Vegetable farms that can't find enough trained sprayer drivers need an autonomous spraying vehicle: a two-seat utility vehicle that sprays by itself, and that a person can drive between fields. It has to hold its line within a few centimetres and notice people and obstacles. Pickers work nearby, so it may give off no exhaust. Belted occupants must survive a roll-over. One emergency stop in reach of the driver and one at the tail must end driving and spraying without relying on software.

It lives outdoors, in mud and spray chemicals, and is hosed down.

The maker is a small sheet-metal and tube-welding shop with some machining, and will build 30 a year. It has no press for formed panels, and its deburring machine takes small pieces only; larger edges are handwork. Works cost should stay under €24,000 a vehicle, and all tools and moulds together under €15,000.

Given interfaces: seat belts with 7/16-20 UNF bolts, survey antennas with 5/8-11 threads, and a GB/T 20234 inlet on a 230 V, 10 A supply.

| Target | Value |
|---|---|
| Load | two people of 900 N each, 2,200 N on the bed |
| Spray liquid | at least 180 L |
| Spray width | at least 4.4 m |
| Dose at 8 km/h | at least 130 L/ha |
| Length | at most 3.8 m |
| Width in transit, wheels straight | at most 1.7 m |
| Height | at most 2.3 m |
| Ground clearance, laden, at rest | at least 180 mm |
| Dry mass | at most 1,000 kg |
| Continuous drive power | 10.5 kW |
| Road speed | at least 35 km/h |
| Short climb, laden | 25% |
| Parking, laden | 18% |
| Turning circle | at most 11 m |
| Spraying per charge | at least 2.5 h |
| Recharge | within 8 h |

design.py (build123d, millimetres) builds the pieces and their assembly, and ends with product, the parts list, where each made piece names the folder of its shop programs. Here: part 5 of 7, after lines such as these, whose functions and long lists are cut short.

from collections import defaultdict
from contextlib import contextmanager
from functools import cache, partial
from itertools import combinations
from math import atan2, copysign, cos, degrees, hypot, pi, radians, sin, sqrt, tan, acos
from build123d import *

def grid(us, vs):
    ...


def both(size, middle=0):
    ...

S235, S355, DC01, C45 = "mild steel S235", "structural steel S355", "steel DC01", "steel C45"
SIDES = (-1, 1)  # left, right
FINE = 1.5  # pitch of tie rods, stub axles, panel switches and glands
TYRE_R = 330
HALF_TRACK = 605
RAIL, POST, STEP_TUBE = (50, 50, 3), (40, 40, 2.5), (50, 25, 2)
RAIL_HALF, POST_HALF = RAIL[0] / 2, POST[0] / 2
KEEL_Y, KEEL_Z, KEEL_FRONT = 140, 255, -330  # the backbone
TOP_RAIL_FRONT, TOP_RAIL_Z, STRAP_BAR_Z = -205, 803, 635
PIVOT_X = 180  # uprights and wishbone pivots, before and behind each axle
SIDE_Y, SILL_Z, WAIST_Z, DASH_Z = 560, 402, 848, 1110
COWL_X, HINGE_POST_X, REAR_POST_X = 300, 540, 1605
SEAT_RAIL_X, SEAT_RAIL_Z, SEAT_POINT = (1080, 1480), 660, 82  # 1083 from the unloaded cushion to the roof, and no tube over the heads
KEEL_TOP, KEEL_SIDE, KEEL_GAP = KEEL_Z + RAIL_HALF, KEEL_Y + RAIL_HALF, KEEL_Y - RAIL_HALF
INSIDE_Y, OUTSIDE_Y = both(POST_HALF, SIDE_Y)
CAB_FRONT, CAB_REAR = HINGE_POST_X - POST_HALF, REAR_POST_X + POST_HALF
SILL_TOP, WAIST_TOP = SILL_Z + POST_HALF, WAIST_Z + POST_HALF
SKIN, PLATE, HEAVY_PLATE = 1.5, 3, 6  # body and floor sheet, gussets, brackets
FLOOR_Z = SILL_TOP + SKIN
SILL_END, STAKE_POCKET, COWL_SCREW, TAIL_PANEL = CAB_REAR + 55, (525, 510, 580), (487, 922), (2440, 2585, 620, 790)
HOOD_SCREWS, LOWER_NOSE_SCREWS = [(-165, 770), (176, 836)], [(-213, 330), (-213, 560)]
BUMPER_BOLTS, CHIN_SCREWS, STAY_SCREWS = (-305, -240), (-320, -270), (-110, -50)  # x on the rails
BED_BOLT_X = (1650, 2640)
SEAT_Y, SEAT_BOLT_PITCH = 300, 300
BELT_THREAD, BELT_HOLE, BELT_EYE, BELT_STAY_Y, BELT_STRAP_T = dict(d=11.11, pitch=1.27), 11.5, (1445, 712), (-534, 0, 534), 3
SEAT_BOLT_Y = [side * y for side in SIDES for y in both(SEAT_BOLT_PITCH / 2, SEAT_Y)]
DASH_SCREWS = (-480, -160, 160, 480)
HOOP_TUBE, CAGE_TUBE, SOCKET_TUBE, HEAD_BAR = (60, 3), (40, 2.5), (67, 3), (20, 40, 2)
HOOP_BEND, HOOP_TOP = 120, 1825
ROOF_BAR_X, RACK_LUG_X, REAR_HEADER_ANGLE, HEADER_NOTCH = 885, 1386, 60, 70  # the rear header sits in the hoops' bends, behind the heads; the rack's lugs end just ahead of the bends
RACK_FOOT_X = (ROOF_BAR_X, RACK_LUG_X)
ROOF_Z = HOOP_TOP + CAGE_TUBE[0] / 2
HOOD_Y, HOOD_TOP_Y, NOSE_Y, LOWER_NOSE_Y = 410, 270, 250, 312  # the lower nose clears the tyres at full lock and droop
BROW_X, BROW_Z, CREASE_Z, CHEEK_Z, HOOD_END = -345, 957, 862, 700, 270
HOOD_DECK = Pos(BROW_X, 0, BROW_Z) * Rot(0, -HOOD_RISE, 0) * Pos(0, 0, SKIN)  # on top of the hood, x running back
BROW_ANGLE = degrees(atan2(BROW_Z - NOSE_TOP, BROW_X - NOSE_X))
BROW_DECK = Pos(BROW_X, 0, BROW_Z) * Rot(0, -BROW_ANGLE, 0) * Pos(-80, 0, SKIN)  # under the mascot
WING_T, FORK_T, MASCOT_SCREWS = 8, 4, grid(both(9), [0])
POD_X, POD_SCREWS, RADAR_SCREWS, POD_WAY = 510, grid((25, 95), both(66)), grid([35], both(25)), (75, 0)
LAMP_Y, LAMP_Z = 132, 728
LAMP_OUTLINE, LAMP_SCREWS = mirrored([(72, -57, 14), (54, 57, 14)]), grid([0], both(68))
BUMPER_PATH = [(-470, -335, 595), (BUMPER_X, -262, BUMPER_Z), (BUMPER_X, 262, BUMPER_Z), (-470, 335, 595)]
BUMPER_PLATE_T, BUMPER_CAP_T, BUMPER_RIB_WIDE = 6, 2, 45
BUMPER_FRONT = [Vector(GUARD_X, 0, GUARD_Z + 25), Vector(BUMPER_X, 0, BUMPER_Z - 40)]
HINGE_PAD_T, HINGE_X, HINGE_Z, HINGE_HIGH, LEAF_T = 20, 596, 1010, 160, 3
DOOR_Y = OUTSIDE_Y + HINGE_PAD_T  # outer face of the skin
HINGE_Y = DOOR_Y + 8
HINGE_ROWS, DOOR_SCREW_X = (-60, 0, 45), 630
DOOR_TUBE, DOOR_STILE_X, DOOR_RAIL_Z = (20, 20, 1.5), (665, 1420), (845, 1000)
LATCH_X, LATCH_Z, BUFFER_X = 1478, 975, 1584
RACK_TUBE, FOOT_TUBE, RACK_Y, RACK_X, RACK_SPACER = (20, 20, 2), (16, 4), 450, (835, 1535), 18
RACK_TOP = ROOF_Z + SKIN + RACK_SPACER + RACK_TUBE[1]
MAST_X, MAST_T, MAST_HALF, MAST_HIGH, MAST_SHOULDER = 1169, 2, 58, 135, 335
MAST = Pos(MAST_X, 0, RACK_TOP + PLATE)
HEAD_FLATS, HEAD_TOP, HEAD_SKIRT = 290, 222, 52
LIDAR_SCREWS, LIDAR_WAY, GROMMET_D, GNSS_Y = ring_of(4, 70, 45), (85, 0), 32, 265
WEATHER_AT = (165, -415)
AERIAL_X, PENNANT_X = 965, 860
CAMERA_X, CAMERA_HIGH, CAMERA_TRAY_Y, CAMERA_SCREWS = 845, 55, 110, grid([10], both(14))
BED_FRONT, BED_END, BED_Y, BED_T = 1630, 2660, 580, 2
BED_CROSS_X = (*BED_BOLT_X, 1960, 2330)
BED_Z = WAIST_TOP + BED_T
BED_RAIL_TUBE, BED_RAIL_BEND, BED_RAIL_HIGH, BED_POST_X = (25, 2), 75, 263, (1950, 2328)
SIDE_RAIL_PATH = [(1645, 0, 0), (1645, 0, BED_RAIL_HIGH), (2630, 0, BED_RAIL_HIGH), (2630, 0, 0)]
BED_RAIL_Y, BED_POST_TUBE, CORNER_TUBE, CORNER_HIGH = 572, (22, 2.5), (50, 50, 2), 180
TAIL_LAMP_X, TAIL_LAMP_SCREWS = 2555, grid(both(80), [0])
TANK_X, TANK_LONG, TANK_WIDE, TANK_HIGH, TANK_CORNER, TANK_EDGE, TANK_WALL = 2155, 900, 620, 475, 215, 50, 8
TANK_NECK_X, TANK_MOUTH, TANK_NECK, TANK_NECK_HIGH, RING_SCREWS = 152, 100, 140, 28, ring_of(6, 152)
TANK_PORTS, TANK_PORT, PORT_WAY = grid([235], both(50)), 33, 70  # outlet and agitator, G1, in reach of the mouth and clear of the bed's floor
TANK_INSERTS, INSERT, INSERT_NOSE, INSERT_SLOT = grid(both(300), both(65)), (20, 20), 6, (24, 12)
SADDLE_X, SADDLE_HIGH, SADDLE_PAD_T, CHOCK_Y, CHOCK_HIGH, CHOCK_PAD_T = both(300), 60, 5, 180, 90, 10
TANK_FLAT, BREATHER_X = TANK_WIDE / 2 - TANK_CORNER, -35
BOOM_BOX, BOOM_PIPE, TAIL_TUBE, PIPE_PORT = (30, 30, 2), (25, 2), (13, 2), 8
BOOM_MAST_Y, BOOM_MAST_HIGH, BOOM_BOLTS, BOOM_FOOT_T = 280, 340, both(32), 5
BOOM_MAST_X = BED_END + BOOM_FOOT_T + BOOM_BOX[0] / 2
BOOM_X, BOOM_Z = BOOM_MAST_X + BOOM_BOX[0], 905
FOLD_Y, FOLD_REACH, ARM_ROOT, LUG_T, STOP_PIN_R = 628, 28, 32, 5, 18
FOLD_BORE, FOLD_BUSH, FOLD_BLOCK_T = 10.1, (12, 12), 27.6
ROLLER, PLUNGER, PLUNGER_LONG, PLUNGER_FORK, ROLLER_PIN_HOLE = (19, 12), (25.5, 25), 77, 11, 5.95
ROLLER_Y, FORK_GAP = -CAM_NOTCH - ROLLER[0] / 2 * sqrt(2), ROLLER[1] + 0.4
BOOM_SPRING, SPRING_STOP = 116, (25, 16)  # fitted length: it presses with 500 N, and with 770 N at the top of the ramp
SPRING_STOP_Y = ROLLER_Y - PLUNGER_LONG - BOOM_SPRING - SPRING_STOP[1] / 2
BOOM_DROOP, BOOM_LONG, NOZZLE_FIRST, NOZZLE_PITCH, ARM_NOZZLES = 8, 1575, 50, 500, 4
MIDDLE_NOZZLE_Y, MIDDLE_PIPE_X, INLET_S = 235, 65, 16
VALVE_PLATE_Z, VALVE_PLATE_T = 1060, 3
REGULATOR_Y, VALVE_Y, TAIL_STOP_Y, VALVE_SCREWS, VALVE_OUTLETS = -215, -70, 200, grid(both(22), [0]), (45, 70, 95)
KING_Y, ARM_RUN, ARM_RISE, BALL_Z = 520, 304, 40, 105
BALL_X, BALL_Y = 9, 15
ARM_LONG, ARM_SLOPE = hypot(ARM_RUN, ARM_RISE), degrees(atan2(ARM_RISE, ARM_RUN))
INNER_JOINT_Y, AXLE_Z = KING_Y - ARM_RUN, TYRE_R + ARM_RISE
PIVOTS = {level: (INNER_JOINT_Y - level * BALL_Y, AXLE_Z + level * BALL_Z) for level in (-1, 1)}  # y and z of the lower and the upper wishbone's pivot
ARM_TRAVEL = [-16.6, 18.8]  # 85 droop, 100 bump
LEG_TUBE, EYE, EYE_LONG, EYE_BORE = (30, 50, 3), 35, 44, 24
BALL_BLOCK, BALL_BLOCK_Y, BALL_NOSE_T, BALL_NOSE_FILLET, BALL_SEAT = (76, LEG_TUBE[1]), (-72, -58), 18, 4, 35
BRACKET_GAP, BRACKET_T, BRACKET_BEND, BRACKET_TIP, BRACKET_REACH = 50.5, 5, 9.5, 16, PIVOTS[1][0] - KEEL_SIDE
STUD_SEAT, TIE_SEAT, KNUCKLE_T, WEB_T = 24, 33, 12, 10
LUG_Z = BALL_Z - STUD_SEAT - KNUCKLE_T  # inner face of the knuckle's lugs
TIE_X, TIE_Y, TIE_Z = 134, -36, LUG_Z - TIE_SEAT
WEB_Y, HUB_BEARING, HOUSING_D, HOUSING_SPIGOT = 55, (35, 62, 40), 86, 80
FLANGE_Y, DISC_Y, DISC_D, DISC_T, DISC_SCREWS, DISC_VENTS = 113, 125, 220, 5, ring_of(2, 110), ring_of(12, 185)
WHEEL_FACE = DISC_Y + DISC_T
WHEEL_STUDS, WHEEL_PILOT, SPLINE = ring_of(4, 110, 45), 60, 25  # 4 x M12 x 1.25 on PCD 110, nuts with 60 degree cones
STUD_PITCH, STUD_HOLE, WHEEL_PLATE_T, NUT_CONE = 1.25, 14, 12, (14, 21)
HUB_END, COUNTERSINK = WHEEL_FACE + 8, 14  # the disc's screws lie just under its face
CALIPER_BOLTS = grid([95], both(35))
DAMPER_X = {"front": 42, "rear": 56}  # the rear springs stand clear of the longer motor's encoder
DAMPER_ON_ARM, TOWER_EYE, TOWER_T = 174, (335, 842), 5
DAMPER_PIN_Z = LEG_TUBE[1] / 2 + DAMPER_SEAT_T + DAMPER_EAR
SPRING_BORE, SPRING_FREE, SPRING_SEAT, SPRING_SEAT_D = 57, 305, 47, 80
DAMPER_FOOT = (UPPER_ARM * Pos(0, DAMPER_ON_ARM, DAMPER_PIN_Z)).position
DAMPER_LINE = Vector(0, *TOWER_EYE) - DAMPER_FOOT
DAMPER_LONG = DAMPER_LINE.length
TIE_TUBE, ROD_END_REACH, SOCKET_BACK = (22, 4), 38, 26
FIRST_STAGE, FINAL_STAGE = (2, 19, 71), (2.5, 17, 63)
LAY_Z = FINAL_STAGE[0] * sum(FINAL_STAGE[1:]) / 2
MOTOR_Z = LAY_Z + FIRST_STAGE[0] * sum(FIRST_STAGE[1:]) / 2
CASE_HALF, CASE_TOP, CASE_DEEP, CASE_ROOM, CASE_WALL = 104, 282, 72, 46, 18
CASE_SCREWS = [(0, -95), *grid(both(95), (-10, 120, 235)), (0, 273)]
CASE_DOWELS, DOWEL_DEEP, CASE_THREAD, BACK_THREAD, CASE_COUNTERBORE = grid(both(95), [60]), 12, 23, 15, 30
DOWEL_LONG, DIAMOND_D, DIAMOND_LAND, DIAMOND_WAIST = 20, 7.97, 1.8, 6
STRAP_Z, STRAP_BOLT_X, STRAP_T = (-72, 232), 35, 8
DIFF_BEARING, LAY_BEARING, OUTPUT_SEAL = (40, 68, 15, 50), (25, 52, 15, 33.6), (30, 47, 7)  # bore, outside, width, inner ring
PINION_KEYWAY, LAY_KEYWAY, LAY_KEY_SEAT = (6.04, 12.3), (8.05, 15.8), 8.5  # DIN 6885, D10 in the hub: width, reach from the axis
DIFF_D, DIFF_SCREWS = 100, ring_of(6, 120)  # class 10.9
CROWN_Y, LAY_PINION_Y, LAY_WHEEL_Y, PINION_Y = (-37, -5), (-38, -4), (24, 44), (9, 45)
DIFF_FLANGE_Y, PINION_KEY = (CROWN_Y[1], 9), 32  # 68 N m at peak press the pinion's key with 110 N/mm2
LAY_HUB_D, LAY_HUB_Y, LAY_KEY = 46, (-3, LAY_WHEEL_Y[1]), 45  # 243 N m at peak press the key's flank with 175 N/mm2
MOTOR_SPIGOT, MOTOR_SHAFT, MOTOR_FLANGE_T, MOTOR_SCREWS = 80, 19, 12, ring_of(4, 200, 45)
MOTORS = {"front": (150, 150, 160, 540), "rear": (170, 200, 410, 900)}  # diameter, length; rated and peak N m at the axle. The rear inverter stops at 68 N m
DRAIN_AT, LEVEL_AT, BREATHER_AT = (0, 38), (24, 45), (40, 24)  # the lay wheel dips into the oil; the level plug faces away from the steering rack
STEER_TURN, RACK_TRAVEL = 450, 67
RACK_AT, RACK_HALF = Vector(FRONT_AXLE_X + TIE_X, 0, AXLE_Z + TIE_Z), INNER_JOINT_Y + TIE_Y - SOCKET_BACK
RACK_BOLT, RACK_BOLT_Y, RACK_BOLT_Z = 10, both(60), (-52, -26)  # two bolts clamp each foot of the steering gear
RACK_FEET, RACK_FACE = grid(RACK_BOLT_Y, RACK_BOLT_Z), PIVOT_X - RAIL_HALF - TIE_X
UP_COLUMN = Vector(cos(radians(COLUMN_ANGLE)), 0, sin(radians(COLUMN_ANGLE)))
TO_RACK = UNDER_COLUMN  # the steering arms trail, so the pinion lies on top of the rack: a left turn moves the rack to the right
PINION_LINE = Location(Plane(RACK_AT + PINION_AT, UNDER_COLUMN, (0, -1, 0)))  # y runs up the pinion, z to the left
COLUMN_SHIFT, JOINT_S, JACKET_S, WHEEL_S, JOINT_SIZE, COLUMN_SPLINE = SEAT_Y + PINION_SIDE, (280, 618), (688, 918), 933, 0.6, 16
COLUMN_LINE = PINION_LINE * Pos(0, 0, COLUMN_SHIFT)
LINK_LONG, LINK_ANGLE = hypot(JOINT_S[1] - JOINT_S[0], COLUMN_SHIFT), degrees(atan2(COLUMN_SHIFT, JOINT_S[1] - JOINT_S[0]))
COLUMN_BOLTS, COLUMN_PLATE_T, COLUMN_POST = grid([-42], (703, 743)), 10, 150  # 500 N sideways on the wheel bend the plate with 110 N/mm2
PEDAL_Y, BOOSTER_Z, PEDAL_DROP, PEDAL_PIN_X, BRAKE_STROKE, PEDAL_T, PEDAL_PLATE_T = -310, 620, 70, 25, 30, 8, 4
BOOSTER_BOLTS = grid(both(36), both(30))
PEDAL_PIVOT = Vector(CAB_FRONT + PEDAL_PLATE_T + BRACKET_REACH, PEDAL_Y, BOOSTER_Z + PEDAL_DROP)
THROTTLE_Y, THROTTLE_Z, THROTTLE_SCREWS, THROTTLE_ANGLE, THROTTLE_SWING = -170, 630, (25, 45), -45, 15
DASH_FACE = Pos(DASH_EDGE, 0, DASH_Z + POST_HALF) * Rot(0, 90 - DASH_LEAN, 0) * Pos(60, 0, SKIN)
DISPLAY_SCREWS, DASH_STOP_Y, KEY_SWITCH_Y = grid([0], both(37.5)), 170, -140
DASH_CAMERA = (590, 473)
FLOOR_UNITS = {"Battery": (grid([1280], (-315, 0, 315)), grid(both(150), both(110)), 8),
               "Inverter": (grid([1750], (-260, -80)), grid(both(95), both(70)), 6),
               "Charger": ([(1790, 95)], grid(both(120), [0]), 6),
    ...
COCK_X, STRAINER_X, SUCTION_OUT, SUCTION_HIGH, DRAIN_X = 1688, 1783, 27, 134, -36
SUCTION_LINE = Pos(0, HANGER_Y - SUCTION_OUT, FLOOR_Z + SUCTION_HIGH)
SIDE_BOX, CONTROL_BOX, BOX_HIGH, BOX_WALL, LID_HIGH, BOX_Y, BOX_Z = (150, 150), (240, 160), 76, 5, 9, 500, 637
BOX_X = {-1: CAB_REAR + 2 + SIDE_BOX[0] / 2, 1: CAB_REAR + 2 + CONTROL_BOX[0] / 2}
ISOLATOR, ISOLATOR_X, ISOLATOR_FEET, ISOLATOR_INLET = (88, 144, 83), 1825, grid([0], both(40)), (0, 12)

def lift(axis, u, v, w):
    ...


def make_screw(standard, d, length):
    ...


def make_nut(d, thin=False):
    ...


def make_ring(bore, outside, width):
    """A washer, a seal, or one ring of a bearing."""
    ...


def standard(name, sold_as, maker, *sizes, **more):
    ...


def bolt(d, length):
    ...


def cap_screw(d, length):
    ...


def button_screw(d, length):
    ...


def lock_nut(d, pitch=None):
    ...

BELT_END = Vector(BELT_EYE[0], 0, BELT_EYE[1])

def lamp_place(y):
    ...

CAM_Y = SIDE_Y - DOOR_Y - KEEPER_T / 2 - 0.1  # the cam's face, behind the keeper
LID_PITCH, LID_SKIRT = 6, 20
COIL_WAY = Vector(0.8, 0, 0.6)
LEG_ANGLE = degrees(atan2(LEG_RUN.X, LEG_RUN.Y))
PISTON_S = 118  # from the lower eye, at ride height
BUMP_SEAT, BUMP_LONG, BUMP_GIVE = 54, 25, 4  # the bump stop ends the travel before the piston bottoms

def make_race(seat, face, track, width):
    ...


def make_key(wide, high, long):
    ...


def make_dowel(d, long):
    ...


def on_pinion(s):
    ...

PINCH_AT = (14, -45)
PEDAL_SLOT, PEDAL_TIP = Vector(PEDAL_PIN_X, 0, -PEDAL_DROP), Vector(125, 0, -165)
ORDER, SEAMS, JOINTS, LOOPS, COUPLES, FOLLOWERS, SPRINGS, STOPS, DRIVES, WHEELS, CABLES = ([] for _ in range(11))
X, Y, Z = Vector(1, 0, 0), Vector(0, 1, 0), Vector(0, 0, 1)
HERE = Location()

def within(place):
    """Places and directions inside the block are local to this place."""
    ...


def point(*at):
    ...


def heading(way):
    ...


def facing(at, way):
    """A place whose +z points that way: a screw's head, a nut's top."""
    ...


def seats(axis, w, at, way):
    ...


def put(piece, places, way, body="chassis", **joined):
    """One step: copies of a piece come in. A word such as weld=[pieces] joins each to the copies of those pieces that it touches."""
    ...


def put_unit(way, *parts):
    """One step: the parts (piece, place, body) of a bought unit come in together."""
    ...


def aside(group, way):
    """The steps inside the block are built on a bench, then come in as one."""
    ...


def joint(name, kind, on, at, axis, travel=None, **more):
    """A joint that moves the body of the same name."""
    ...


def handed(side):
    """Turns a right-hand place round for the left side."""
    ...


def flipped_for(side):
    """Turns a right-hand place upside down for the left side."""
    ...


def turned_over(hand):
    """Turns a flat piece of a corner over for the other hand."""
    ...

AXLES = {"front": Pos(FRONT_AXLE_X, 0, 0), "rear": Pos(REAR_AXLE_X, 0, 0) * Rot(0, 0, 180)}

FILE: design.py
def fit_nose():
    put("Lower nose", HERE, X * -400)
    with aside("bumper", X * -450):
        put("Bumper bow", HERE, Z * 100)
        put("Bumper guard", HERE, Z * -100, weld=["Bumper bow"])
        plates, (low, high) = [Pos(0, y, 0) for y in both(KEEL_GAP - BUMPER_PLATE_T / 2)], BUMPER_FRONT
        put("Bumper plate", plates, X * 200, weld=["Bumper bow", "Bumper guard"])
        put("Bumper cap", plates, Z * 100, weld=["Bumper plate"])
        put("Bumper rib", [plate * Location(Plane(low, Y.cross(high - low), high - low)) for plate in plates], X * -150, weld=["Bumper plate"])
    for side in SIDES:
        put(bolt(10, 70), seats("y", side * KEEL_SIDE, grid(BUMPER_BOLTS, [KEEL_Z]), side), Y * (80 * side))
        put(lock_nut(10), seats("y", side * (KEEL_GAP - BUMPER_PLATE_T), grid(BUMPER_BOLTS, [KEEL_Z]), -side), Y * (-30 * side))
    put("Chin plate", Pos(0, 0, KEEL_Z - RAIL_HALF), Z * -100)
    put(button_screw(6, 10), seats("z", KEEL_Z - RAIL_HALF - SKIN, grid(CHIN_SCREWS, both(KEEL_Y)), -1), Z * -60)
    with aside("hood", [Z * 31, X * -1000]):
        put("Hood", HERE, Z * 100)
        put("Left hood side", HERE, Y * -200, weld=["Hood"])
        put("Right hood side", HERE, Y * 200, weld=["Hood"])
        put("Hood brow", HERE, X * -200, weld=["Hood"])
        put("Hood back", Pos(HOOD_END, 0, 0), X * 50, weld=["Hood"])
        put("Hood ridge", HOOD_DECK, Z * 150, weld=["Hood"])
        with within(BROW_DECK):
            with aside("mascot", Z * 200):
                put("Mascot wing", HERE, Z * 50)
                put("Mascot fork", Rot(0, BROW_ANGLE, 0) * Pos(-14, 0, 0), X * -60, weld=["Mascot wing"])
            put(button_screw(4, 10), seats("z", -SKIN, MASCOT_SCREWS, -1), Z * -40)
        with within(HOOD_DECK * Pos(POD_X, 0, 0)):
            put("Hood grommet", Pos(*POD_WAY, -SKIN), Z * 100)
            put("Radar", Pos(RADAR_SCREWS[0][0], 0, 0), Z * 100)
            put(button_screw(4, 10), seats("z", -SKIN, RADAR_SCREWS, -1), Z * -40)
            put("Radar pod", HERE, Z * 100)
            put("Tapping screw", seats("z", -SKIN, POD_SCREWS, -1), Z * -40)
    with aside("nose", X * -700):
        put("Nose panel", HERE, Z * 100)
        put("Nose stay", [Pos(0, y, TOP_RAIL_Z) for y in both(KEEL_SIDE + 1.5)], X * 250, weld=["Nose panel"])
        for y in both(LAMP_Y):
            with within(lamp_place(y)):
                put("Headlamp", HERE, [X * 7, Z * -250])
                put(button_screw(4, 10), seats("x", -SKIN, LAMP_SCREWS, -1), X * -60)
    for side in SIDES:
        put(bolt(6, 12), seats("y", side * (KEEL_SIDE + 3), grid(STAY_SCREWS, [TOP_RAIL_Z]), side), [Y * (40 * side), Z * -110, Y * (700 * side)])
        put(button_screw(6, 12), seats("y", side * (HOOD_Y + SKIN), HOOD_SCREWS, side) + seats("y", side * (LOWER_NOSE_Y + SKIN), LOWER_NOSE_SCREWS, side), Y * (40 * side))
    for end, bend in (BUMPER_PATH[:2], BUMPER_PATH[:1:-1]):
        out = (Vector(end) - Vector(bend)).normalized()
        put("Tube plug", facing(end, out), [out * 22, Y * end[1] - Z * 500], press=["Bumper bow"])


def fit_door(side, hand):
    door, handle, out = f"{hand} door", f"{hand} door handle", Y * side
    flipped = flipped_for(side)
    hinge, latch = Pos(HINGE_X, side * HINGE_Y, HINGE_Z) * flipped, Pos(LATCH_X, side * DOOR_Y, LATCH_Z) * flipped
    inner, frame = side * (DOOR_Y - SKIN), side * (DOOR_Y - SKIN - DOOR_TUBE[0] / 2)
    rows = [HINGE_Z + z for z in HINGE_ROWS]
    with aside(door, out * 400):
        put(f"{hand.capitalize()} door skin", Pos(0, side * DOOR_Y, 0), Z * 100, door)
        put("Door rail", [Pos(DOOR_STILE_X[0], frame, z) for z in DOOR_RAIL_Z], out * -50, door, weld=[f"{hand.capitalize()} door skin"])
        put("Door stile", [Pos(x, frame, DOOR_RAIL_Z[0]) for x in DOOR_STILE_X], out * -50, door, weld=["Door rail"])
        put("Door plate", Pos(0, inner - side * HEAVY_PLATE / 2, 0), out * -50, door, weld=["Door stile", f"{hand.capitalize()} door skin"])
        put_unit(out * 50, ("Hinge fixed leaf", hinge, "chassis"), ("Hinge moving leaf", hinge, door))
        put(button_screw(6, 20), seats("y", side * (DOOR_Y + LEAF_T), grid([DOOR_SCREW_X], rows), side), out * 40, door)
        put(lock_nut(6), seats("y", inner - side * HEAVY_PLATE, grid([DOOR_SCREW_X], rows), -side), out * -40, door)
        parts = put_unit(out * 80, ("Latch case", latch, door), ("Latch handle", latch, handle))
        with within(latch):
            put(button_screw(4, 8), seats("y", -SKIN, grid([0], both(30)), -1), Y * -60, door)
        buffer = put("Door buffer", facing((BUFFER_X, inner, LATCH_Z), -out), out * -60, door, glue=[f"{hand.capitalize()} door skin"])
    put(button_screw(6, 16), seats("y", side * (DOOR_Y + LEAF_T), grid([HINGE_POST_X], rows), side), out * 40)
    with within(latch):
        over_door = [Y * -11, X * -250, Z * (250 * side), Y * 400]
        put("Latch cam", HERE, over_door, handle)
        put(standard("Washer M4", "large or penny washer ISO7093 M4, 12 x 1, zinc steel", make_ring, 4.3, 12, 1, material="steel", finish="zinc steel"), facing((0, CAM_Y - 4, 0), -Y), over_door, handle)
        put(button_screw(4, 10), facing((0, CAM_Y - 5, 0), -Y), over_door, handle)
    joint(door, "hinge", "chassis", hinge.position, Z * side, [0, 80], after={handle: 90}, holds_by="hand")
    joint(handle, "hinge", door, latch.position, Y, [0, 90], holds_by=parts)
    STOPS.append({"joint": door, "at": 0, "between": [buffer, f"Cage hoop-{SIDES.index(side) + 1}"]})
    stem = Pos(HINGE_POST_X, side * (OUTSIDE_Y + HINGE_PAD_T / 2), HINGE_Z + HINGE_HIGH / 2) * Rot(0, 0, 55 * side)
    head, swivel = ("Left mirror head", 55) if side < 0 else ("Mirror head", -92)
    put_unit(Z * 30, ("Mirror stem", stem, "chassis"), (head, stem * Pos(105, 0, 155) * Rot(0, 0, swivel), "chassis"))


def fit_roof_rack():
    middle, under = RACK_TOP - RACK_TUBE[1] / 2, RACK_TOP - RACK_TUBE[1]
    with aside("roof rack", Z * 100):
        put("Rack rail", Pos(RACK_X[0], -RACK_Y, middle), Z * 50)
        put("Rack bar", [Pos(x, 0, middle) for x in (CAMERA_X, RACK_X[1] - 10)], Z * 50, weld=["Rack rail"])
        put("Rack rail", Pos(RACK_X[0], RACK_Y, middle), Z * 50)
        put("Rack foot", [Pos(x, y, ROOF_Z + SKIN) for x, y in grid(RACK_FOOT_X, both(RACK_Y))], Z * -50, weld=["Rack rail"])
        put("Camera post", Pos(CAMERA_X - 10, 0, RACK_TOP), X * -80, weld=["Rack bar"])
        with within(MAST):
            put("Rack plate", HERE, Z * 100, weld=["Rack rail"])
            put("Mast truss", [Pos(x, 0, 0) for x in both(MAST_HALF)], Z * 100, weld=["Rack plate"])
            put("Mast saddle", HERE, Z * 200, weld=["Mast truss"])
            put("Pedestal half", [handed(side) for side in SIDES], Z * 200, weld=["Rack plate", "Mast truss"])
            put("Lidar head", Pos(0, 0, HEAD_TOP), Z * 100, weld=["Pedestal half"])
            put("Grommet", Pos(*LIDAR_WAY, HEAD_TOP), Z * 50)
            put("Lidar", Pos(0, 0, HEAD_TOP + MAST_T), Z * 50)
            put(button_screw(4, 10), seats("z", HEAD_TOP, LIDAR_SCREWS, -1), Z * -300)
            put("Satellite antenna", [Pos(0, y, MAST_HIGH + MAST_T) for y in both(GNSS_Y)], Z * 200)
            put("Antenna bolt", seats("z", MAST_HIGH, grid([0], both(GNSS_Y)), -1), Z * -220)
            put("Weather station", Pos(*WEATHER_AT, 0), Z * 350)
            put(bolt(8, 12), seats("z", -PLATE, [WEATHER_AT], -1), Z * -60)
        with within(Pos(CAMERA_X + 5, 0, RACK_TOP + CAMERA_HIGH)):
            put("Camera", Pos(0, 0, 3), Z * 300)
            put(button_screw(4, 10), seats("z", 0, CAMERA_SCREWS, -1), Z * -120)
        put("Radio antenna", Pos(AERIAL_X, RACK_Y, RACK_TOP), Z * 350)
        for side in SIDES:
            put_unit(Z * 350, *[(piece, Pos(PENNANT_X, side * RACK_Y, RACK_TOP) * Rot(0, 0, 15 * side), "chassis") for piece in ("Pennant staff", "Pennant")])
        put(button_screw(6, 30), seats("z", under, [(AERIAL_X, RACK_Y), *grid([PENNANT_X], both(RACK_Y))], -1), Z * -60)
    put(bolt(6, 90), seats("z", HOOP_TOP - CAGE_TUBE[0] / 2, grid([ROOF_BAR_X], both(RACK_Y)), -1), Z * -120)
    put(bolt(6, 55), seats("z", ROOF_Z - HEAVY_PLATE, grid([RACK_LUG_X], both(RACK_Y)), -1), Z * -120)
    put(lock_nut(6), seats("z", RACK_TOP, grid(RACK_FOOT_X, both(RACK_Y)), 1), Z * 15)


def fit_tank():
    saddles = [Pos(x, 0, 0) * handed(side) for x in SADDLE_X for side in SIDES]
    chocks = [handed(side) * Pos(TANK_LONG / 2 + CHOCK_PAD_T, 0, 0) for side in SIDES]
    put("Tank saddle", saddles, Z * 300, weld=["Bed floor"])
    put("Tank chock", chocks, [Z * 100, X * -100, Z * 200], weld=["Bed floor"])
    put("Saddle pad", saddles, Z * 300, glue=["Tank saddle"])
    put("Chock pad", chocks, Z * 300, glue=["Tank chock"])
    with aside("tank", Z * 400):
        put("Tank insert", seats("z", 0, TANK_INSERTS, 1), Z * 50)
        put("Tank", HERE, Z * 50, overmould=["Tank insert"])
        for piece, (x, y) in zip(("Tank fitting", "Return fitting"), TANK_PORTS):
            put(piece, Pos(x, y, TANK_WALL), [Z * 100, Vector(TANK_NECK_X - x, -y, 0), Z * 500])
        put("Tank fitting nut", seats("z", 0, TANK_PORTS, -1), Z * -80)
    washer = standard("Tank washer", "large or penny washer ISO7093 M10, 30 x 2.5, zinc steel", make_ring, 10.5, 30, 2.5, material="steel", finish="zinc steel")
    put(washer, seats("z", -BED_T - HEAVY_PLATE, TANK_INSERTS, -1), Z * -80)
    put(bolt(10, 25), seats("z", -BED_T - HEAVY_PLATE - 2.5, TANK_INSERTS, -1), Z * -80)
    with within(Pos(TANK_NECK_X, 0, TANK_HIGH)):
        put("Lid ring", HERE, Z * 50)
        put("Tapping screw", seats("z", 4, RING_SCREWS, 1), Z * 50)
        put_unit(Z * 50, ("Tank lid", Pos(0, 0, TANK_NECK_HIGH), "tank lid"), ("Lid breather", Pos(BREATHER_X, 0, TANK_NECK_HIGH + 6), "tank lid"))
        joint("tank lid", "screw", "chassis", (0, 0, TANK_NECK_HIGH - LID_SKIRT / 2), Z, [0, 1260], pitch=LID_PITCH, comes_out=True)


def fit_bed():
    with aside("bed", [Z * 60, X * 1200]):
        put("Bed side", Pos(BED_FRONT, -BED_Y, WAIST_Z), Z * 60)
        put("Bed end", [Pos(x, 0, WAIST_Z) for x in BED_BOLT_X], Z * 60, weld=["Bed side"])
        put("Bed sleeve", seats("z", WAIST_Z, grid(BED_BOLT_X, both(KEEL_Y)), 1), Z * 60, weld=["Bed end"])
        put("Post sleeve", seats("x", BED_BOLT_X[1], [(side * BOOM_MAST_Y + y, WAIST_Z) for side in SIDES for y in BOOM_BOLTS], 1), X * 60, weld=["Bed end"])
        put("Bed bearer", [Pos(x, 0, WAIST_Z) for x in BED_CROSS_X[2:]], Z * 60, weld=["Bed side"])
        put("Bed side", Pos(BED_FRONT, BED_Y, WAIST_Z), Z * 60)
        put("Bed stringer", [Pos(x, y, WAIST_Z) for x, y in grid(BED_CROSS_X[::3], both(CHOCK_Y))], Z * 60, weld=["Bed end", "Bed bearer"])
        put("Tank bearer", [Pos(TANK_X + x, 0, WAIST_TOP - HEAVY_PLATE) for x, _ in TANK_INSERTS[::2]], Z * 60, weld=["Bed stringer", "Bed floor"])
        put("Thread bush", seats("z", WAIST_Z - POST_HALF, grid([TAIL_LAMP_X + x for x, _ in TAIL_LAMP_SCREWS], both(BED_Y)), -1), Z * -30, weld=["Bed side"])
        put("Bed floor", Pos(0, 0, WAIST_TOP), Z * 60, weld=["Bed side", "Bed end", "Bed bearer"])
        put("Bed rail post", [Pos(x, y, BED_Z) for x, y in grid(BED_POST_X, both(BED_RAIL_Y))], Z * 60, weld=["Bed floor"])
        put("Bed corner post", [Pos(SIDE_RAIL_PATH[-1][0] - 10.5, y, BED_Z) for y in both(BED_RAIL_Y)], Z * 300, weld=["Bed floor"])
        put("Bed side rail", [Pos(0, y, BED_Z) for y in both(BED_RAIL_Y)], Z * 300, weld=["Bed floor", "Bed rail post", "Bed corner post"])
        put("Bed tail rail", Pos(BED_END - 15, 0, BED_Z), Z * 300, weld=["Bed floor"])
        with within(Pos(TANK_X, 0, BED_Z)):
            fit_tank()
        for y in both(BED_Y):
            with within(Pos(TAIL_LAMP_X, y, WAIST_Z - POST_HALF)):
                put("Tail lamp", HERE, Z * -50)
                put(button_screw(6, 16), seats("z", -8, TAIL_LAMP_SCREWS, -1), Z * -60)
    for x, way in zip(BED_BOLT_X, (Z * 1200, [Z * 130, X * 400])):
        put(bolt(10, 110), seats("z", BED_Z, grid([x], both(KEEL_Y)), 1), way)
    put(lock_nut(10), seats("z", TOP_RAIL_Z - RAIL_HALF, grid(BED_BOLT_X, both(KEEL_Y)), -1), Z * -40)


def fit_nozzle(place, way, body):
    nozzle = put_unit(way, ("Nozzle body", place, body), ("Nozzle coil", place * facing(COIL_WAY * 30, COIL_WAY), body), ("Nozzle tip", place * Pos(0, 0, -34), body))
    SEAMS.append((nozzle[0], ["Boom arm", "Middle pipe"], "clamp", body))


def fit_boom_arm(side, hand):
    arm, plunger, roller = (f"{hand} {part}" for part in ("boom", "plunger", "roller"))
    lug, top, seat = f"Fold lug-{2 * SIDES.index(side) + 2}", BOOM_BOX[1] / 2 + LUG_T, ROLLER_Y - PLUNGER_LONG
    put("Spring stop", Pos(0, SPRING_STOP_Y, 0), Y * 400)
    put("Stop pin", Pos(0, SPRING_STOP_Y, 0), Z * -300, press=["Spring stop", "Boom carrier"])
    spring = put("Boom spring", facing((0, seat, 0), -Y), Y * 400)
    SPRINGS.append({"copy": spring, "from": [plunger, point(0, seat, 0)], "to": ["chassis", point(0, seat - BOOM_SPRING, 0)]})
    with aside(plunger, Y * 300), within(Pos(0, ROLLER_Y, 0)):
        put("Plunger", HERE, Z * 50, plunger)
        wheel = put("Cam roller", HERE, Y * 30, roller)
        put(standard("Roller pin", "ISO2338 6x24", make_dowel, 6, 24, finish="stainless steel"), Pos(0, 0, -12), Z * 30, plunger, press=["Plunger"])
        joint(plunger, "slide", "chassis", (0, -PLUNGER_LONG / 2, 0), Y, [-20, 0])
        joint(roller, "hinge", plunger, (0, 0, 0), Z)
    with aside(arm, Y * 300):
        cam = put("Fold block", turned_over(side), Z * 50, arm)
        with within(Pos(0, ARM_ROOT, 0) * Rot(-BOOM_DROOP, 0, 0)):
            put("Boom arm", HERE, Y * 50, arm, weld=["Fold block", "Pipe cap", "Hose tail"])
            put("Pipe cap", facing((0, BOOM_LONG, 0), Y), Y * 50, arm)
            put("Hose tail", Pos(0, INLET_S, 0), Z * 50, arm)
            for k in range(ARM_NOZZLES):  # once the arm is welded and passivated
                fit_nozzle(Pos(0, NOZZLE_FIRST + k * NOZZLE_PITCH, 0) * handed(side), Y * 1600, arm)
        for way in (Z, -Z):
            put("Fold bush", facing(way * (FOLD_BLOCK_T / 2), way), way * 300, arm, press=["Fold block"])
    put("Fold pin", Pos(0, 0, top), Z * 80)
    put(standard("Washer M8", "ISO7089 M8", make_ring, 8.4, 16, 1.6), facing((0, 0, -top), -Z), Z * -40)
    put(lock_nut(8), facing((0, 0, -top - 1.6), -Z), Z * -40)
    pin = put("Stop pin", Pos(0, STOP_PIN_R, 0), Z * 60, arm, press=["Fold block"])
    joint(arm, "hinge", "chassis", (0, 0, 0), Z * -side, [-90, 90], holds_by=[wheel, cam])
    FOLLOWERS.append({"joint": plunger, "between": [wheel, cam], "toward": 1})
    STOPS.extend({"joint": arm, "at": end, "between": [pin, lug]} for end in (-90, 90))


def fit_boom():
    half = BOOM_BOX[0] / 2
    with aside("boom carrier", X * 200):
        put("Boom carrier", Pos(BOOM_X, 0, BOOM_Z), Z * 50)
        put("Boom mast", [Pos(BOOM_MAST_X, y, WAIST_Z) for y in both(BOOM_MAST_Y)], X * -50, weld=["Boom carrier"])
        put("Boom foot", [Pos(BED_END, y, WAIST_Z) for y in both(BOOM_MAST_Y)], X * -50, weld=["Boom mast"])
        put("Valve plate", Pos(BOOM_MAST_X + half, 0, VALVE_PLATE_Z), X * 60, weld=["Boom mast"])
        for side in SIDES:
            put("Fold lug", [Pos(BOOM_X, side * FOLD_Y, z) * flipped_for(side) for z in both(half + LUG_T / 2, BOOM_Z)], X * 80, weld=["Boom carrier"])
        with within(Pos(BOOM_X + MIDDLE_PIPE_X, 0, BOOM_Z)):
            put("Pipe stay", [Pos(0, y, 0) for y in both(150)], X * 50, weld=["Boom carrier"])
            put("Middle pipe", HERE, X * 50, weld=["Pipe stay", "Pipe cap", "Hose tail"])
            put("Hose tail", HERE, Z * 300)
            for side in SIDES:
                put("Pipe cap", facing((0, side * (MIDDLE_NOZZLE_Y + 25), 0), Y * side), X * 50)
            for side in SIDES:
                fit_nozzle(Pos(0, side * MIDDLE_NOZZLE_Y, 0), [Y * (60 * side), X * 80], "chassis")
        with within(Pos(BOOM_MAST_X + half + VALVE_PLATE_T, 0, VALVE_PLATE_Z)):
            put("Regulator", Pos(0, REGULATOR_Y, 0), X * 150)
            put("Gauge", Pos(32, REGULATOR_Y, 22) * Rot(0, 0, 90), Z * 120)
            valve = put_unit(X * 150, ("Valve case", Pos(0, VALVE_Y, 0), "chassis"), ("Valve plug", Pos(32, VALVE_Y, 0), "boom valve"))
            put(bolt(6, 12), seats("x", -VALVE_PLATE_T, [(y + u, v) for y in (REGULATOR_Y, VALVE_Y) for u, v in VALVE_SCREWS], -1), X * -60)
            joint("boom valve", "hinge", "chassis", (32, VALVE_Y, 0), Z, [0, 90])
            DRIVES.append({"joint": "boom valve", "by": valve, "rated": 2, "peak": 3, "speed": 90})
            fit_stop_button(facing((0, TAIL_STOP_Y, 0), X), VALVE_PLATE_T)
    spots = [(side * BOOM_MAST_Y + y, WAIST_Z) for side in SIDES for y in BOOM_BOLTS]
    put(bolt(8, 60), seats("x", BED_END + BOOM_FOOT_T, spots, 1), X * 200)
    put(lock_nut(8), seats("x", BED_END - POST[0], spots, -1), X * -30)
    for side, hand in zip(SIDES, ("left", "right")):
        with within(Pos(BOOM_X, side * FOLD_Y, BOOM_Z) * handed(side)):
            fit_boom_arm(side, hand)


def jam_nut(d=16):
    return standard(f"Jam nut M{d}x{FINE}", f"ISO4035 M{d}x{FINE}", make_nut, d, True)


def weld_axle_mounts(axle):
    for side in SIDES:
        with within(handed(side)):
            put("Pivot rail", Pos(0, KEEL_SIDE + LEG_TUBE[0] / 2, PIVOTS[-1][1]), Y * 500, weld=["Keel rail"])
            put("Pivot bracket", [Pos(x, *pivot) for x, pivot in grid(both(PIVOT_X), PIVOTS.values())], Y * 500, weld=["Upright", "Pivot rail"])
    put("Damper tower", [Pos(x, 0, TOWER_EYE[1]) for x in both((BRACKET_GAP + TOWER_T) / 2, DAMPER_X[axle])], Z * 400, weld=["Front top rail", "Rear top rail"])
    for z, turn in zip(STRAP_Z, (0, 180)):
        put("Reducer strap", Pos(0, -CASE_DEEP, AXLE_Z + z) * Rot(0, turn, 0), [Z * (100 if turn == 0 else -100), Y * -700], weld=["Keel tie"])


def pivot_bolt(at, way, grip, body, *onward, nut_room=20):
    """An M12 bolt along x, which comes from the side `way`, and its nut."""
    put(bolt(12, 80), facing(Vector(at) + way * grip / 2, way), [way * 90, *onward], body)
    put(lock_nut(12), facing(Vector(at) - way * grip / 2, -way), [way * -nut_room, *onward], body)


def trunnions(cross, fork, place, size):
    """The two pins of a universal joint's cross that close its loop."""
    LOOPS.extend({"between": [cross, fork], "at": point(*(place * Pos(x, 0, 0)).position), "axis": heading(X)} for x in both(30 * size))

def fit_tie_rod(tie, knuckle, tie_on):
    put("Tie rod", Pos(0, ROD_END_REACH, 0), Z * 50, tie)
    with aside(f"{tie} inner joint", Y * -60):
        put_unit(Z * 50, ("Axial joint socket", Rot(ARM_SLOPE, 0, 0), tie_on), ("Axial joint pin", HERE, tie))
        put(jam_nut(), facing((0, ROD_END_REACH, 0), -Y), Y * 50, tie)
    with aside(f"{tie} outer joint", Y * 60), within(Pos(0, ARM_LONG, 0)):
        put_unit(Z * 50, ("Rod end housing", HERE, tie), ("Rod end stud", Rot(ARM_SLOPE, 0, 0), knuckle))
        put(jam_nut(), facing((0, -ROD_END_REACH, 0), Y), Y * -50, tie)


def fit_wishbone(arm, knuckle, level, axle, hand):
    """level: -1 for the lower arm, 1 for the upper, which carries the damper."""
    with aside(arm, [Z * (100 * level), Y * 600]), within(Pos(0, *PIVOTS[level]) * Rot(-ARM_SLOPE, 0, 0)):
        put("Ball block", Pos(0, ARM_LONG, 0) * turned_over(hand * level), Z * 50, arm)
        for turn in (0, 180):
            with within(Rot(0, turn, 0) * Pos(PIVOT_X, 0, 0)):
                put("Wishbone leg", Pos(0, EYE / 2, 0) * Rot(0, 0, LEG_ANGLE), Z * 50, arm, weld=["Ball block", "Wishbone eye"])
                put("Wishbone eye", HERE, Z * 50, arm)
        if level > 0:
            put("Wishbone bridge", Pos(0, DAMPER_ON_ARM, 0), Y * -250, arm, weld=["Wishbone leg"])
            put("Damper seat", Pos(hand * DAMPER_X[axle], DAMPER_ON_ARM, LEG_TUBE[1] / 2), Z * 50, arm, weld=["Wishbone bridge"])
            put("Damper ear", [Pos(x, DAMPER_ON_ARM, DAMPER_PIN_Z) for x in both((BRACKET_GAP + TOWER_T) / 2, hand * DAMPER_X[axle])], Z * 50, arm, weld=["Damper seat"])
        for turn in (0, 180):
            with within(Rot(0, turn, 0) * Pos(PIVOT_X, 0, 0)):
                put("Pivot bush", HERE, X * 60, arm, press=["Wishbone eye"])
                put("Pivot sleeve", HERE, X * 60)
        with within(Pos(hand * level * BALL_X, ARM_LONG, 0)):
            inward = turned_over(-level)
            housing, _ = put_unit(Z * (-50 * level), ("Ball joint housing", inward, arm), ("Ball joint stud", Rot(ARM_SLOPE, 0, 0) * inward, knuckle))
            SEAMS.append((housing, ["Ball block"], "press", arm))
            put("Ball joint clip", turned_over(level) * Pos(0, 0, BALL_NOSE_T / 2), Z * (30 * level), arm)


def fit_corner(name, axle, hand, tie_on):
    """hand: 1 if the tie rod and the damper lie toward +x of this corner, -1 if toward -x."""
    lower, upper, knuckle, wheel, tie = (f"{name} {part}" for part in ("lower arm", "upper arm", "knuckle", "wheel", "tie rod"))
    shaft, damper, rod = (f"{name} {part}" for part in ("half shaft", "damper", "damper rod"))
    king, root, slope = Pos(0, KING_Y, TYRE_R), Pos(0, INNER_JOINT_Y, AXLE_Z), Rot(-ARM_SLOPE, 0, 0)
    along = (slope * Pos(Y)).position
    flipped, tie_root = turned_over(hand), Pos(hand * TIE_X, INNER_JOINT_Y + TIE_Y, AXLE_Z + TIE_Z)
    inner, middle, outer = put_unit(Y * 800, ("Inner joint", root, f"{axle} drive"), ("Half shaft", root * slope, shaft), ("Stub axle", king, wheel))
    with aside(knuckle, Y * 800):
        with within(king):
            put("Knuckle web", Pos(0, WEB_Y + WEB_T / 2, 0) * handed(hand), Z * 50, knuckle)
            put("Bearing housing", HERE, Y * 50, knuckle, weld=["Knuckle web"])
            put("Knuckle lug", Pos(0, 0, -LUG_Z - KNUCKLE_T / 2) * flipped, Y * -50, knuckle, weld=["Knuckle web"])
            put("Steering arm", Pos(0, 0, LUG_Z + KNUCKLE_T / 2) * flipped, Y * -120, knuckle, weld=["Knuckle web"])
            fit_bearing("Hub bearing", "sealed double-row angular contact wheel bearing 35 x 62 x 40", (*HUB_BEARING, 48), facing((0, WEB_Y, 0), Y), Y * 60, (wheel, "Hub"), (knuckle, "Bearing housing"))
            put("Circlip", facing((0, WEB_Y + HUB_BEARING[2], 0), Y), Y * 30, knuckle)
            with aside(f"{name} hub", Y * 80):
                put("Hub", HERE, Y * 50, wheel)
                put("Wheel stud", seats("y", FLANGE_Y, WHEEL_STUDS, -1), Y * -120, wheel, press=["Hub"])
            put("Brake disc", Pos(0, DISC_Y, 0), Y * 80, wheel)
            put(standard("Disc screw", "ISO10642 M6x16", make_screw, "ISO10642", 6, 16), seats("y", WHEEL_FACE - (COUNTERSINK - 2.24 * 6) / 2, DISC_SCREWS, 1), Y * 60, wheel)
            put("Caliper", flipped, X * (80 * hand), knuckle)
            put(bolt(10, 25), seats("y", WEB_Y, [(hand * x, z) for x, z in CALIPER_BOLTS], -1), Y * -150, knuckle)
        with aside(tie, [Z * -32, X * (200 * hand)]), within(tie_root * slope):
            fit_tie_rod(tie, knuckle, tie_on)
        put(lock_nut(12), king * Pos(hand * TIE_X, TIE_Y, LUG_Z + KNUCKLE_T), Z * 30, knuckle)
    with within(king):
        put(standard("Washer M16", "ISO7089 M16", make_ring, 17, 30, 3), facing((0, HUB_END, 0), Y), Y * 50, wheel)
        put(lock_nut(16, FINE), facing((0, HUB_END + 3, 0), Y), Y * 50, wheel)
    for arm, level in ((lower, -1), (upper, 1)):
        fit_wishbone(arm, knuckle, level, axle, hand)
        for end in SIDES:
            pivot_bolt((end * PIVOT_X, *PIVOTS[level]), X * end, BRACKET_GAP + 2 * BRACKET_T, "chassis", nut_room=45)
        put(lock_nut(12), king * facing(Vector(hand * BALL_X, -BALL_Y, LUG_Z) * level, Z * -level), [Z * (-16.2 * level), X * (-250 * hand)], knuckle)
    foot = DAMPER_FOOT + X * (hand * DAMPER_X[axle])
    head, line = foot + DAMPER_LINE, DAMPER_LINE.normalized()
    with aside(damper, Y * 500 + Z * 150), within(Location(Plane(foot, X, line))):
        parts = put_unit(Z * 50, ("Damper body", HERE, damper), ("Damper rod", Pos(0, 0, DAMPER_LONG), rod))
        bump_stop = put("Bump stop", Pos(0, 0, DAMPER_LONG - BUMP_SEAT), Y * 100, rod, snap=["Damper rod"])
        spring = put(f"{axle.capitalize()} spring", Pos(0, 0, SPRING_SEAT), Z * 400)
        put("Spring retainer", Pos(0, 0, DAMPER_LONG), Y * 100, rod)
        SPRINGS.append({"copy": spring, "from": [damper, point(0, 0, SPRING_SEAT)], "to": [rod, point(0, 0, DAMPER_LONG - SPRING_SEAT)]})
        put("Pivot sleeve", HERE, X * 80, upper)
        put("Pivot sleeve", Pos(0, 0, DAMPER_LONG), X * 80)
    pivot_bolt(foot, X * -hand, BRACKET_GAP + 2 * TOWER_T, upper)
    pivot_bolt(head, X * -hand, BRACKET_GAP + 2 * TOWER_T, "chassis")

    joint(lower, "hinge", "chassis", (0, *PIVOTS[-1]), X, ARM_TRAVEL)  # a wheel droops as the body rises, or over a hollow in the ground
    joint(upper, "hinge", "chassis", (0, *PIVOTS[1]), X)
    joint(knuckle, "ball", lower, (-hand * BALL_X, KING_Y + BALL_Y, TYRE_R - BALL_Z), Z)
    joint(tie, "ball", tie_on, tie_root.position, along)
    joint(wheel, "hinge", knuckle, (0, HALF_TRACK, TYRE_R), Y * -heading(Y)[1])
    joint(shaft, "ball", "chassis", root.position, along * -heading(Y)[1])  # it swings in the inner joint, whose centre stands still on the chassis
    joint(damper, "hinge", upper, foot, X)
    joint(rod, "slide", damper, foot + line * PISTON_S, line)
    LOOPS.extend([{"between": [upper, knuckle], "type": "ball", "at": point(hand * BALL_X, KING_Y - BALL_Y, TYRE_R + BALL_Z), "axis": heading(Z)},
                  {"between": [tie, knuckle], "type": "ball", "at": point(hand * TIE_X, KING_Y + TIE_Y, TYRE_R + TIE_Z), "axis": heading(Z)},
                  {"between": [rod, "chassis"], "at": point(*head), "axis": heading(X)}])
    LOOPS.append({"between": [shaft, wheel], "type": "ball", "at": point(*king.position), "axis": heading(Y)})
    COUPLES.extend([{"follows": f"{shaft}.turn", "drive": f"{axle} drive", "ratio": 1, "between": [middle, inner]},
                    {"follows": wheel, "drive": f"{shaft}.turn", "ratio": 1, "between": [outer, middle]}])
    STOPS.extend({"joint": lower, "at": end, "between": pair} for end, pair in zip(ARM_TRAVEL, (parts, [parts[0], bump_stop])))


def fit_wheel(name):
    wheel, middle = f"{name} wheel", Pos(0, HALF_TRACK, TYRE_R)
    with aside(wheel, Y * 300):
        put("Wheel", middle, Y * 50, wheel)
        WHEELS.append([wheel, put("Tyre", middle, Y * 250, wheel, press=["Wheel"])])
    put("Wheel nut", seats("y", KING_Y + WHEEL_FACE + WHEEL_PLATE_T, [(x, TYRE_R + z) for x, z in WHEEL_STUDS], 1), Y * 80, wheel)


def corners():
    """Goes through the four corners, each in its own coordinates."""
    for axle, place in AXLES.items():
        for hand in SIDES:
            with within(place * handed(hand)):
                yield f"{axle} {'right' if heading(Y)[1] > 0 else 'left'}", axle, hand


def fit_bearing(name, sold_as, sizes, place, way, inner, outer):
    """inner, outer: the body of each ring, and the piece that it is pressed to, if any."""
    bore, outside, width, ring = sizes
    if sold_as.startswith("BEARING"):
        shapes, more = [(make_ring, bore, ring, width), (make_ring, round(ring + 0.1, 1), outside, width)], {}
    else:
        shapes, more = [(make_race, bore, ring, ring + 6, width), (make_race, outside, ring + 0.1, ring + 6.1, width)], {"material": "bearing steel", "finish": "steel"}
    rings = put_unit(way, *[(standard(f"{name} {which} ring", sold_as, *shape, **more), place, body) for which, shape, (body, _) in zip(("inner", "outer"), shapes, (inner, outer))])
    SEAMS.extend((copy, [seat], "press", body) for copy, (body, seat) in zip(rings, (inner, outer)) if seat)


def fit_drive_unit(axle):
    drive, lay, motor = f"{axle} drive", f"{axle} layshaft", f"{axle} rotor"
    layshaft, input_shaft = Pos(0, 0, LAY_Z), Pos(0, 0, MOTOR_Z)
    with aside(f"{axle} drive unit", [Z * 30, Y * 900]):
        put("Motor case half", HERE, Y * 50)
        round_seat, diamond_seat = (Location(Plane(lift("y", *at, -DOWEL_LONG / 2), Z, Y)) for at in CASE_DOWELS)
        put(standard("Case dowel", f"ISO2338 8x{DOWEL_LONG}", make_dowel, 8, DOWEL_LONG), round_seat, Y * -30, press=["Motor case half"])
        put("Diamond pin", diamond_seat, Y * -30, press=["Motor case half"])  # its lands stand square to the line between the pins
        with aside(f"{axle} motor", Y * 80), within(input_shaft):
            parts = put_unit(Y * 50, (f"{axle.capitalize()} stator", Pos(0, CASE_DEEP, 0), "chassis"), (f"{axle.capitalize()} rotor", Pos(0, CASE_DEEP, 0), motor))
            put(standard("Key 6x6x32", "parallel key DIN6885 A 6 x 6 x 32, steel C45", make_key, 6, 6, PINION_KEY, material=C45, finish="steel"), Pos(0, sum(PINION_Y) / 2, 6) * Rot(0, 0, 90), Z * 130, motor)
            pinion = put("Motor pinion", HERE, Y * -50, motor)
            put(standard("Pinion washer", "large or penny washer M6, 25 x 1.5, zinc steel", make_ring, 6.4, 25, 1.5, material="steel", finish="zinc steel"), facing((0, PINION_Y[0], 0), -Y), Y * -20, motor)
            put(cap_screw(6, 16), facing((0, PINION_Y[0] - 1.5, 0), -Y), Y * -30, motor)
        put(cap_screw(8, 25), [input_shaft * seat for seat in seats("y", CASE_DEEP + MOTOR_FLANGE_T, MOTOR_SCREWS, 1)], Y * 300)
        with aside(f"{axle} gears", Y * -150):  # both shafts go in together, in mesh
            with aside(lay, Y * -150), within(layshaft):
                shaft = put("Layshaft", HERE, Y * 50, lay)
                put(standard("Key 8x7x45", "parallel key DIN6885 A 8 x 7 x 45, steel C45", make_key, 8, 7, LAY_KEY, material=C45, finish="steel"), Pos(0, sum(LAY_HUB_Y) / 2, LAY_KEY_SEAT) * Rot(0, 0, 90), Z * 30, lay)
                wheel = put("Lay wheel", HERE, Y * 80, lay, press=["Layshaft"])
                put(standard("Lay spacer", "support washer DIN 988, 25 x 33 x 2", make_ring, 25, 33, 2, material="steel", finish="steel"), facing((0, LAY_WHEEL_Y[1], 0), Y), Y * 30, lay)
                fit_bearing("Lay bearing", "BEARING 6205", LAY_BEARING, facing((0, CASE_ROOM, 0), Y), Y * 30, (lay, "Layshaft"), ("chassis", None))
            with aside(f"{axle} differential", Z * -150):
                put("Differential", HERE, Y * 50, drive)
                crown = put("Crown wheel", HERE, Y * -60, drive)
                put(cap_screw(8, 45), seats("y", CROWN_Y[0], DIFF_SCREWS, -1), Y * -70, drive)
                for side in SIDES:
                    fit_bearing("Output bearing", "deep groove ball bearing 6008, 40 x 68 x 15", DIFF_BEARING, facing((0, side * CASE_ROOM, 0), Y * side), Y * (30 * side), (drive, "Differential"), ("chassis", None))
        fit_bearing("Lay bearing", "BEARING 6205", LAY_BEARING, facing((0, -CASE_ROOM, LAY_Z), -Y), Y * -30, (lay, "Layshaft"), ("chassis", None))
        put("Mount case half", Rot(0, 0, 180), Y * -100)  # flange sealant closes this face and the motor's
        put(cap_screw(8, 60), seats("y", CASE_COUNTERBORE - CASE_DEEP, CASE_SCREWS, -1), Y * -100)
        seal = standard("Output seal", "radial lip seal with dust lip, shaft 30, bore 47, 7 wide", make_ring, *OUTPUT_SEAL, material="rubber NBR", finish="black rubber", grams=16)
        for side in SIDES:
            put(seal, facing((0, side * CASE_DEEP, 0), Y * -side), Y * (300 * side), press=["Motor case half", "Mount case half"])
        put("Oil plug", facing((-CASE_HALF, *LEVEL_AT), -X), X * -30)
        put("Oil plug", facing((*DRAIN_AT, -CASE_HALF), -Z), Z * -30)
        put("Breather", Pos(*BREATHER_AT, CASE_TOP), Z * 60)
    put(bolt(10, 20), seats("y", -CASE_DEEP - STRAP_T, grid(both(STRAP_BOLT_X), STRAP_Z), -1), [Y * -30, Z * 20, Y * -600])
    forward = Y * -heading(Y)[1]
    for name, z in ((drive, 0), (lay, LAY_Z), (motor, MOTOR_Z)):
        joint(name, "hinge", "chassis", (0, 0, z), forward)
    COUPLES.append({"follows": lay, "drive": drive, "ratio": -FINAL_STAGE[2] / FINAL_STAGE[1], "between": [shaft, crown]})
    COUPLES.append({"follows": motor, "drive": lay, "ratio": -FIRST_STAGE[2] / FIRST_STAGE[1], "between": [pinion, wheel]})
    DRIVES.append({"joint": drive, "by": parts, "rated": MOTORS[axle][2], "peak": MOTORS[axle][3], "speed": 2000, "brake": True})


PEDAL_EYE = Pos(PEDAL_PIVOT) * Rot(0, 0, -90)


def weld_control_mounts():
    put("Steering plate", Pos(RACK_AT + X * RACK_FACE), X * -60, weld=["Upright"])
    with within(Pos(HINGE_POST_X, -SEAT_Y, DASH_Z - POST_HALF)):
        put("Column post", HERE, X * 200, weld=["Dash beam"])
        put("Column bracket", HERE, X * 200, weld=["Column post"])
    put("Pedal plate", Pos(CAB_FRONT, PEDAL_Y, BOOSTER_Z), X * 200, weld=["Firewall", "Floor"])
    put("Pivot bracket", PEDAL_EYE, X * 200, weld=["Pedal plate"])
    with within(AXLES["rear"] * Pos(TIE_X, 0, RACK_AT.Z)):
        for side in SIDES:
            put("Toe block", Pos(0, side * (RACK_HALF - 12.5), 0), Y * (200 * side), weld=["Upright"])


def fit_steering_gear():
    gear_case, rack, pinion = put_unit([X * -3, Y * 17, Z * -36, X * -227, Y * 900], ("Steering gear", Pos(RACK_AT), "chassis"), ("Steering rack", Pos(RACK_AT), "rack"), ("Steering pinion", PINION_LINE, "steering"))
    put(bolt(RACK_BOLT, 25), [Pos(RACK_AT) * seat for seat in seats("x", RACK_FACE + HEAVY_PLATE, RACK_FEET, 1)], X * 80)
    joint("steering", "hinge", "chassis", RACK_AT + on_pinion(100), UP_COLUMN, [-STEER_TURN, STEER_TURN])
    joint("rack", "slide", "chassis", RACK_AT, Y)
    COUPLES.append({"follows": "rack", "drive": "steering", "ratio": UP_COLUMN.cross(TO_RACK).Y * RACK_TRAVEL / STEER_TURN, "between": [rack, pinion], "unit": True})
    DRIVES.append({"joint": "steering", "by": [gear_case, pinion], "rated": 35, "peak": 60, "speed": 400})


def fit_column():
    low, high, slant = Pos(0, JOINT_S[0], 0), Pos(0, JOINT_S[1], COLUMN_SHIFT), Rot(LINK_ANGLE, 0, 0)
    square, along = (slant * Pos(Z)).position, (slant * Pos(Y)).position
    with within(PINION_LINE):
        parts = put_unit([Y * 27, along * 500], ("Steering yoke", low, "steering"), ("Steering cross", low * slant, "lower steering cross"),
                         ("Steering slip yoke", low * slant, "steering slip yoke"), ("Steering shaft", low * slant, "steering shaft"),
                         ("Steering cross", high * slant, "upper steering cross"), ("Steering yoke", high * Rot(180, 0, 0), "steering wheel"))
        SEAMS.extend([(parts[0], ["Steering pinion"], "clamp", "steering"), (parts[-1], ["Column shaft"], "clamp", "steering wheel")])
        joint("lower steering cross", "hinge", "steering", low.position, X)
        joint("steering slip yoke", "hinge", "lower steering cross", low.position, square)
        joint("steering shaft", "slide", "steering slip yoke", low.position + along * 60, along)
        joint("upper steering cross", "hinge", "steering shaft", high.position, square)
        trunnions("upper steering cross", "steering wheel", high, JOINT_SIZE)
    with within(COLUMN_LINE):
        put_unit(Y * 400, ("Column jacket", HERE, "chassis"), ("Column shaft", HERE, "steering wheel"))
        put(bolt(8, 25), seats("z", COLUMN_PLATE_T / 2, COLUMN_BOLTS, 1), Z * 60)
        put("Steering wheel", Pos(0, WHEEL_S, 0), Y * 200, "steering wheel")
        put(lock_nut(12), facing((0, WHEEL_S + 24, 0), Y), Y * 200, "steering wheel")
        joint("steering wheel", "hinge", "chassis", (0, sum(JACKET_S) / 2, 0), Y)
    for fork, body in ((low, "steering"), (high * Rot(180, 0, 0), "steering wheel")):
        with within(PINION_LINE * fork):
            put(cap_screw(6, 25), Pos(*PINCH_AT, 13), Z * 1000, body)


def fit_pedals():
    with within(Pos(CAB_FRONT, PEDAL_Y, BOOSTER_Z)):
        parts = put_unit([X * -80, Y * -700], ("Brake booster", HERE, "chassis"), ("Brake push rod", HERE, "brake"))
        put(bolt(8, 16), seats("x", PEDAL_PLATE_T, BOOSTER_BOLTS, 1), X * 100)
        joint("brake", "slide", "chassis", (-40, 0, 0), -X, [0, BRAKE_STROKE])
    DRIVES.append({"joint": "brake", "by": parts, "rated": 2000, "peak": 2500, "speed": 100})
    with aside("brake pedal", X * 150):
        put("Wishbone eye", PEDAL_EYE, Z * 50, "brake pedal")
        put("Brake pedal", Pos(PEDAL_PIVOT), Z * -50, "brake pedal", weld=["Wishbone eye"])
        put("Pedal pad", Pos(PEDAL_PIVOT + PEDAL_TIP), X * 50, "brake pedal", weld=["Brake pedal"])
        put("Pivot bush", PEDAL_EYE, Y * -80, "brake pedal", press=["Wishbone eye"])
        put("Pivot sleeve", PEDAL_EYE, Y * -80)
    with within(PEDAL_EYE):
        pivot_bolt((0, 0, 0), X, BRACKET_GAP + 2 * BRACKET_T, "chassis", Y * 250, X * 600, nut_room=23)
    pin = PEDAL_PIVOT + PEDAL_SLOT
    put(bolt(8, 30), facing(pin + Y * 9, Y), Y * 60, "brake")
    put(lock_nut(8), facing(pin - Y * 9, -Y), Y * -60, "brake")
    joint("brake pedal", "hinge", "chassis", PEDAL_PIVOT, Y)
    LOOPS.append({"between": ["brake pedal", "brake"], "type": "slot", "at": point(*pin), "axis": heading(Y), "along": heading(PEDAL_SLOT.normalized())})
    with within(Pos(CAB_FRONT, THROTTLE_Y, THROTTLE_Z)):
        parts = put_unit(X * 150, ("Throttle case", HERE, "chassis"), ("Throttle pedal", HERE, "throttle"))
        put(bolt(6, 12), seats("x", -SKIN, grid([0], THROTTLE_SCREWS), -1), X * -25)
        joint("throttle", "hinge", "chassis", (25, 0, 0), Y, [0, THROTTLE_SWING], holds_by=parts)  # its own spring returns it to idle
    STOPS.extend({"joint": "throttle", "at": end, "between": parts} for end in (0, THROTTLE_SWING))


def fit_stop_button(place, panel):
    with within(place):
        put("Stop button", HERE, Z * 80)
        put("Stop button nut", facing((0, 0, -panel), -Z), Z * -25)
        put("Stop contacts", HERE, Z * -20)


def fit_interior():
    put("Dash", HERE, Z * 250)
    put(button_screw(6, 10), seats("z", DASH_Z + POST_HALF + SKIN, grid([HINGE_POST_X], DASH_SCREWS), 1), Z * 200)
    put("Dash camera", Pos(*DASH_CAMERA, DASH_Z + POST_HALF + SKIN), Z * 200)
    put(button_screw(6, 10), seats("z", DASH_Z + POST_HALF, [DASH_CAMERA], -1), Z * -200)
    for side in SIDES:
        put(button_screw(6, 12), seats("y", side * (SIDE_Y + SKIN / 2), [COWL_SCREW], side), Y * (100 * side))
        put(lock_nut(6), seats("y", side * (SIDE_Y - SKIN / 2), [COWL_SCREW], -side), [Y * (-30 * side), X * -900])
    with within(DASH_FACE):
        put("Display", HERE, Z * 100)
        put(button_screw(4, 10), seats("z", -SKIN, DISPLAY_SCREWS, -1), Z * -40)
        fit_stop_button(Pos(0, DASH_STOP_Y, 0), SKIN)
        with within(Pos(0, KEY_SWITCH_Y, 0)):
            parts = put_unit(Z * 100, ("Key switch", HERE, "chassis"), ("Key barrel", HERE, "key"))
            put("Key switch nut", facing((0, 0, -SKIN), -Z), Z * -50)
            joint("key", "hinge", "chassis", (0, 0, 0), Z, [0, 90], holds_by=parts)


def fit_seats():
    grip = HEAVY_PLATE / 2 + BELT_STRAP_T
    put("Belt buckle", [Pos(BELT_END + Y * (side * HEAVY_PLATE / 2)) * Rot(0, -35, 0) * handed(side) for side in SIDES], Z * 400)
    put("Belt bolt", facing(BELT_END + Y * grip, Y), [Y * 40, Z * 400])
    put("Belt nut", facing(BELT_END - Y * grip, -Y), [Y * -40, Z * 400])
    put("Seat", [Pos(sum(SEAT_RAIL_X) / 2, y, SEAT_RAIL_Z + POST_HALF) for y in both(SEAT_Y)], Z * 600)
    put(bolt(8, 55), seats("z", SEAT_RAIL_Z - POST_HALF, grid(SEAT_RAIL_X, SEAT_BOLT_Y), -1), [Z * -80, X * -480, Z * 900])


def unit_place(name, number=0):
    return Pos(*FLOOR_UNITS[name][0][number], FLOOR_Z)


def box_place(side):
    return Pos(BOX_X[side], side * BOX_Y, BOX_Z)


ISOLATOR_PLACE = Pos(ISOLATOR_X, -BOX_Y, BOX_Z)


def weld_deck_mounts():
    put("Splash wall", HERE, Z * 500, weld=["Floor"])
    put("Cock hanger", SUCTION_LINE * Pos(0, SUCTION_OUT, 0), Z * 500, weld=["Floor", "Splash wall"])
    put("Box bearer", [Pos(CAB_REAR, y, BOX_Z - PLATE - DOOR_TUBE[1] / 2) for y in both(SIDE_Y)], X * 400, weld=["Rear post"])
    put("Box shelf", [box_place(side) for side in SIDES], Z * 300, weld=["Box bearer"])
    put("Isolator shelf", ISOLATOR_PLACE, Z * 300, weld=["Box bearer"])
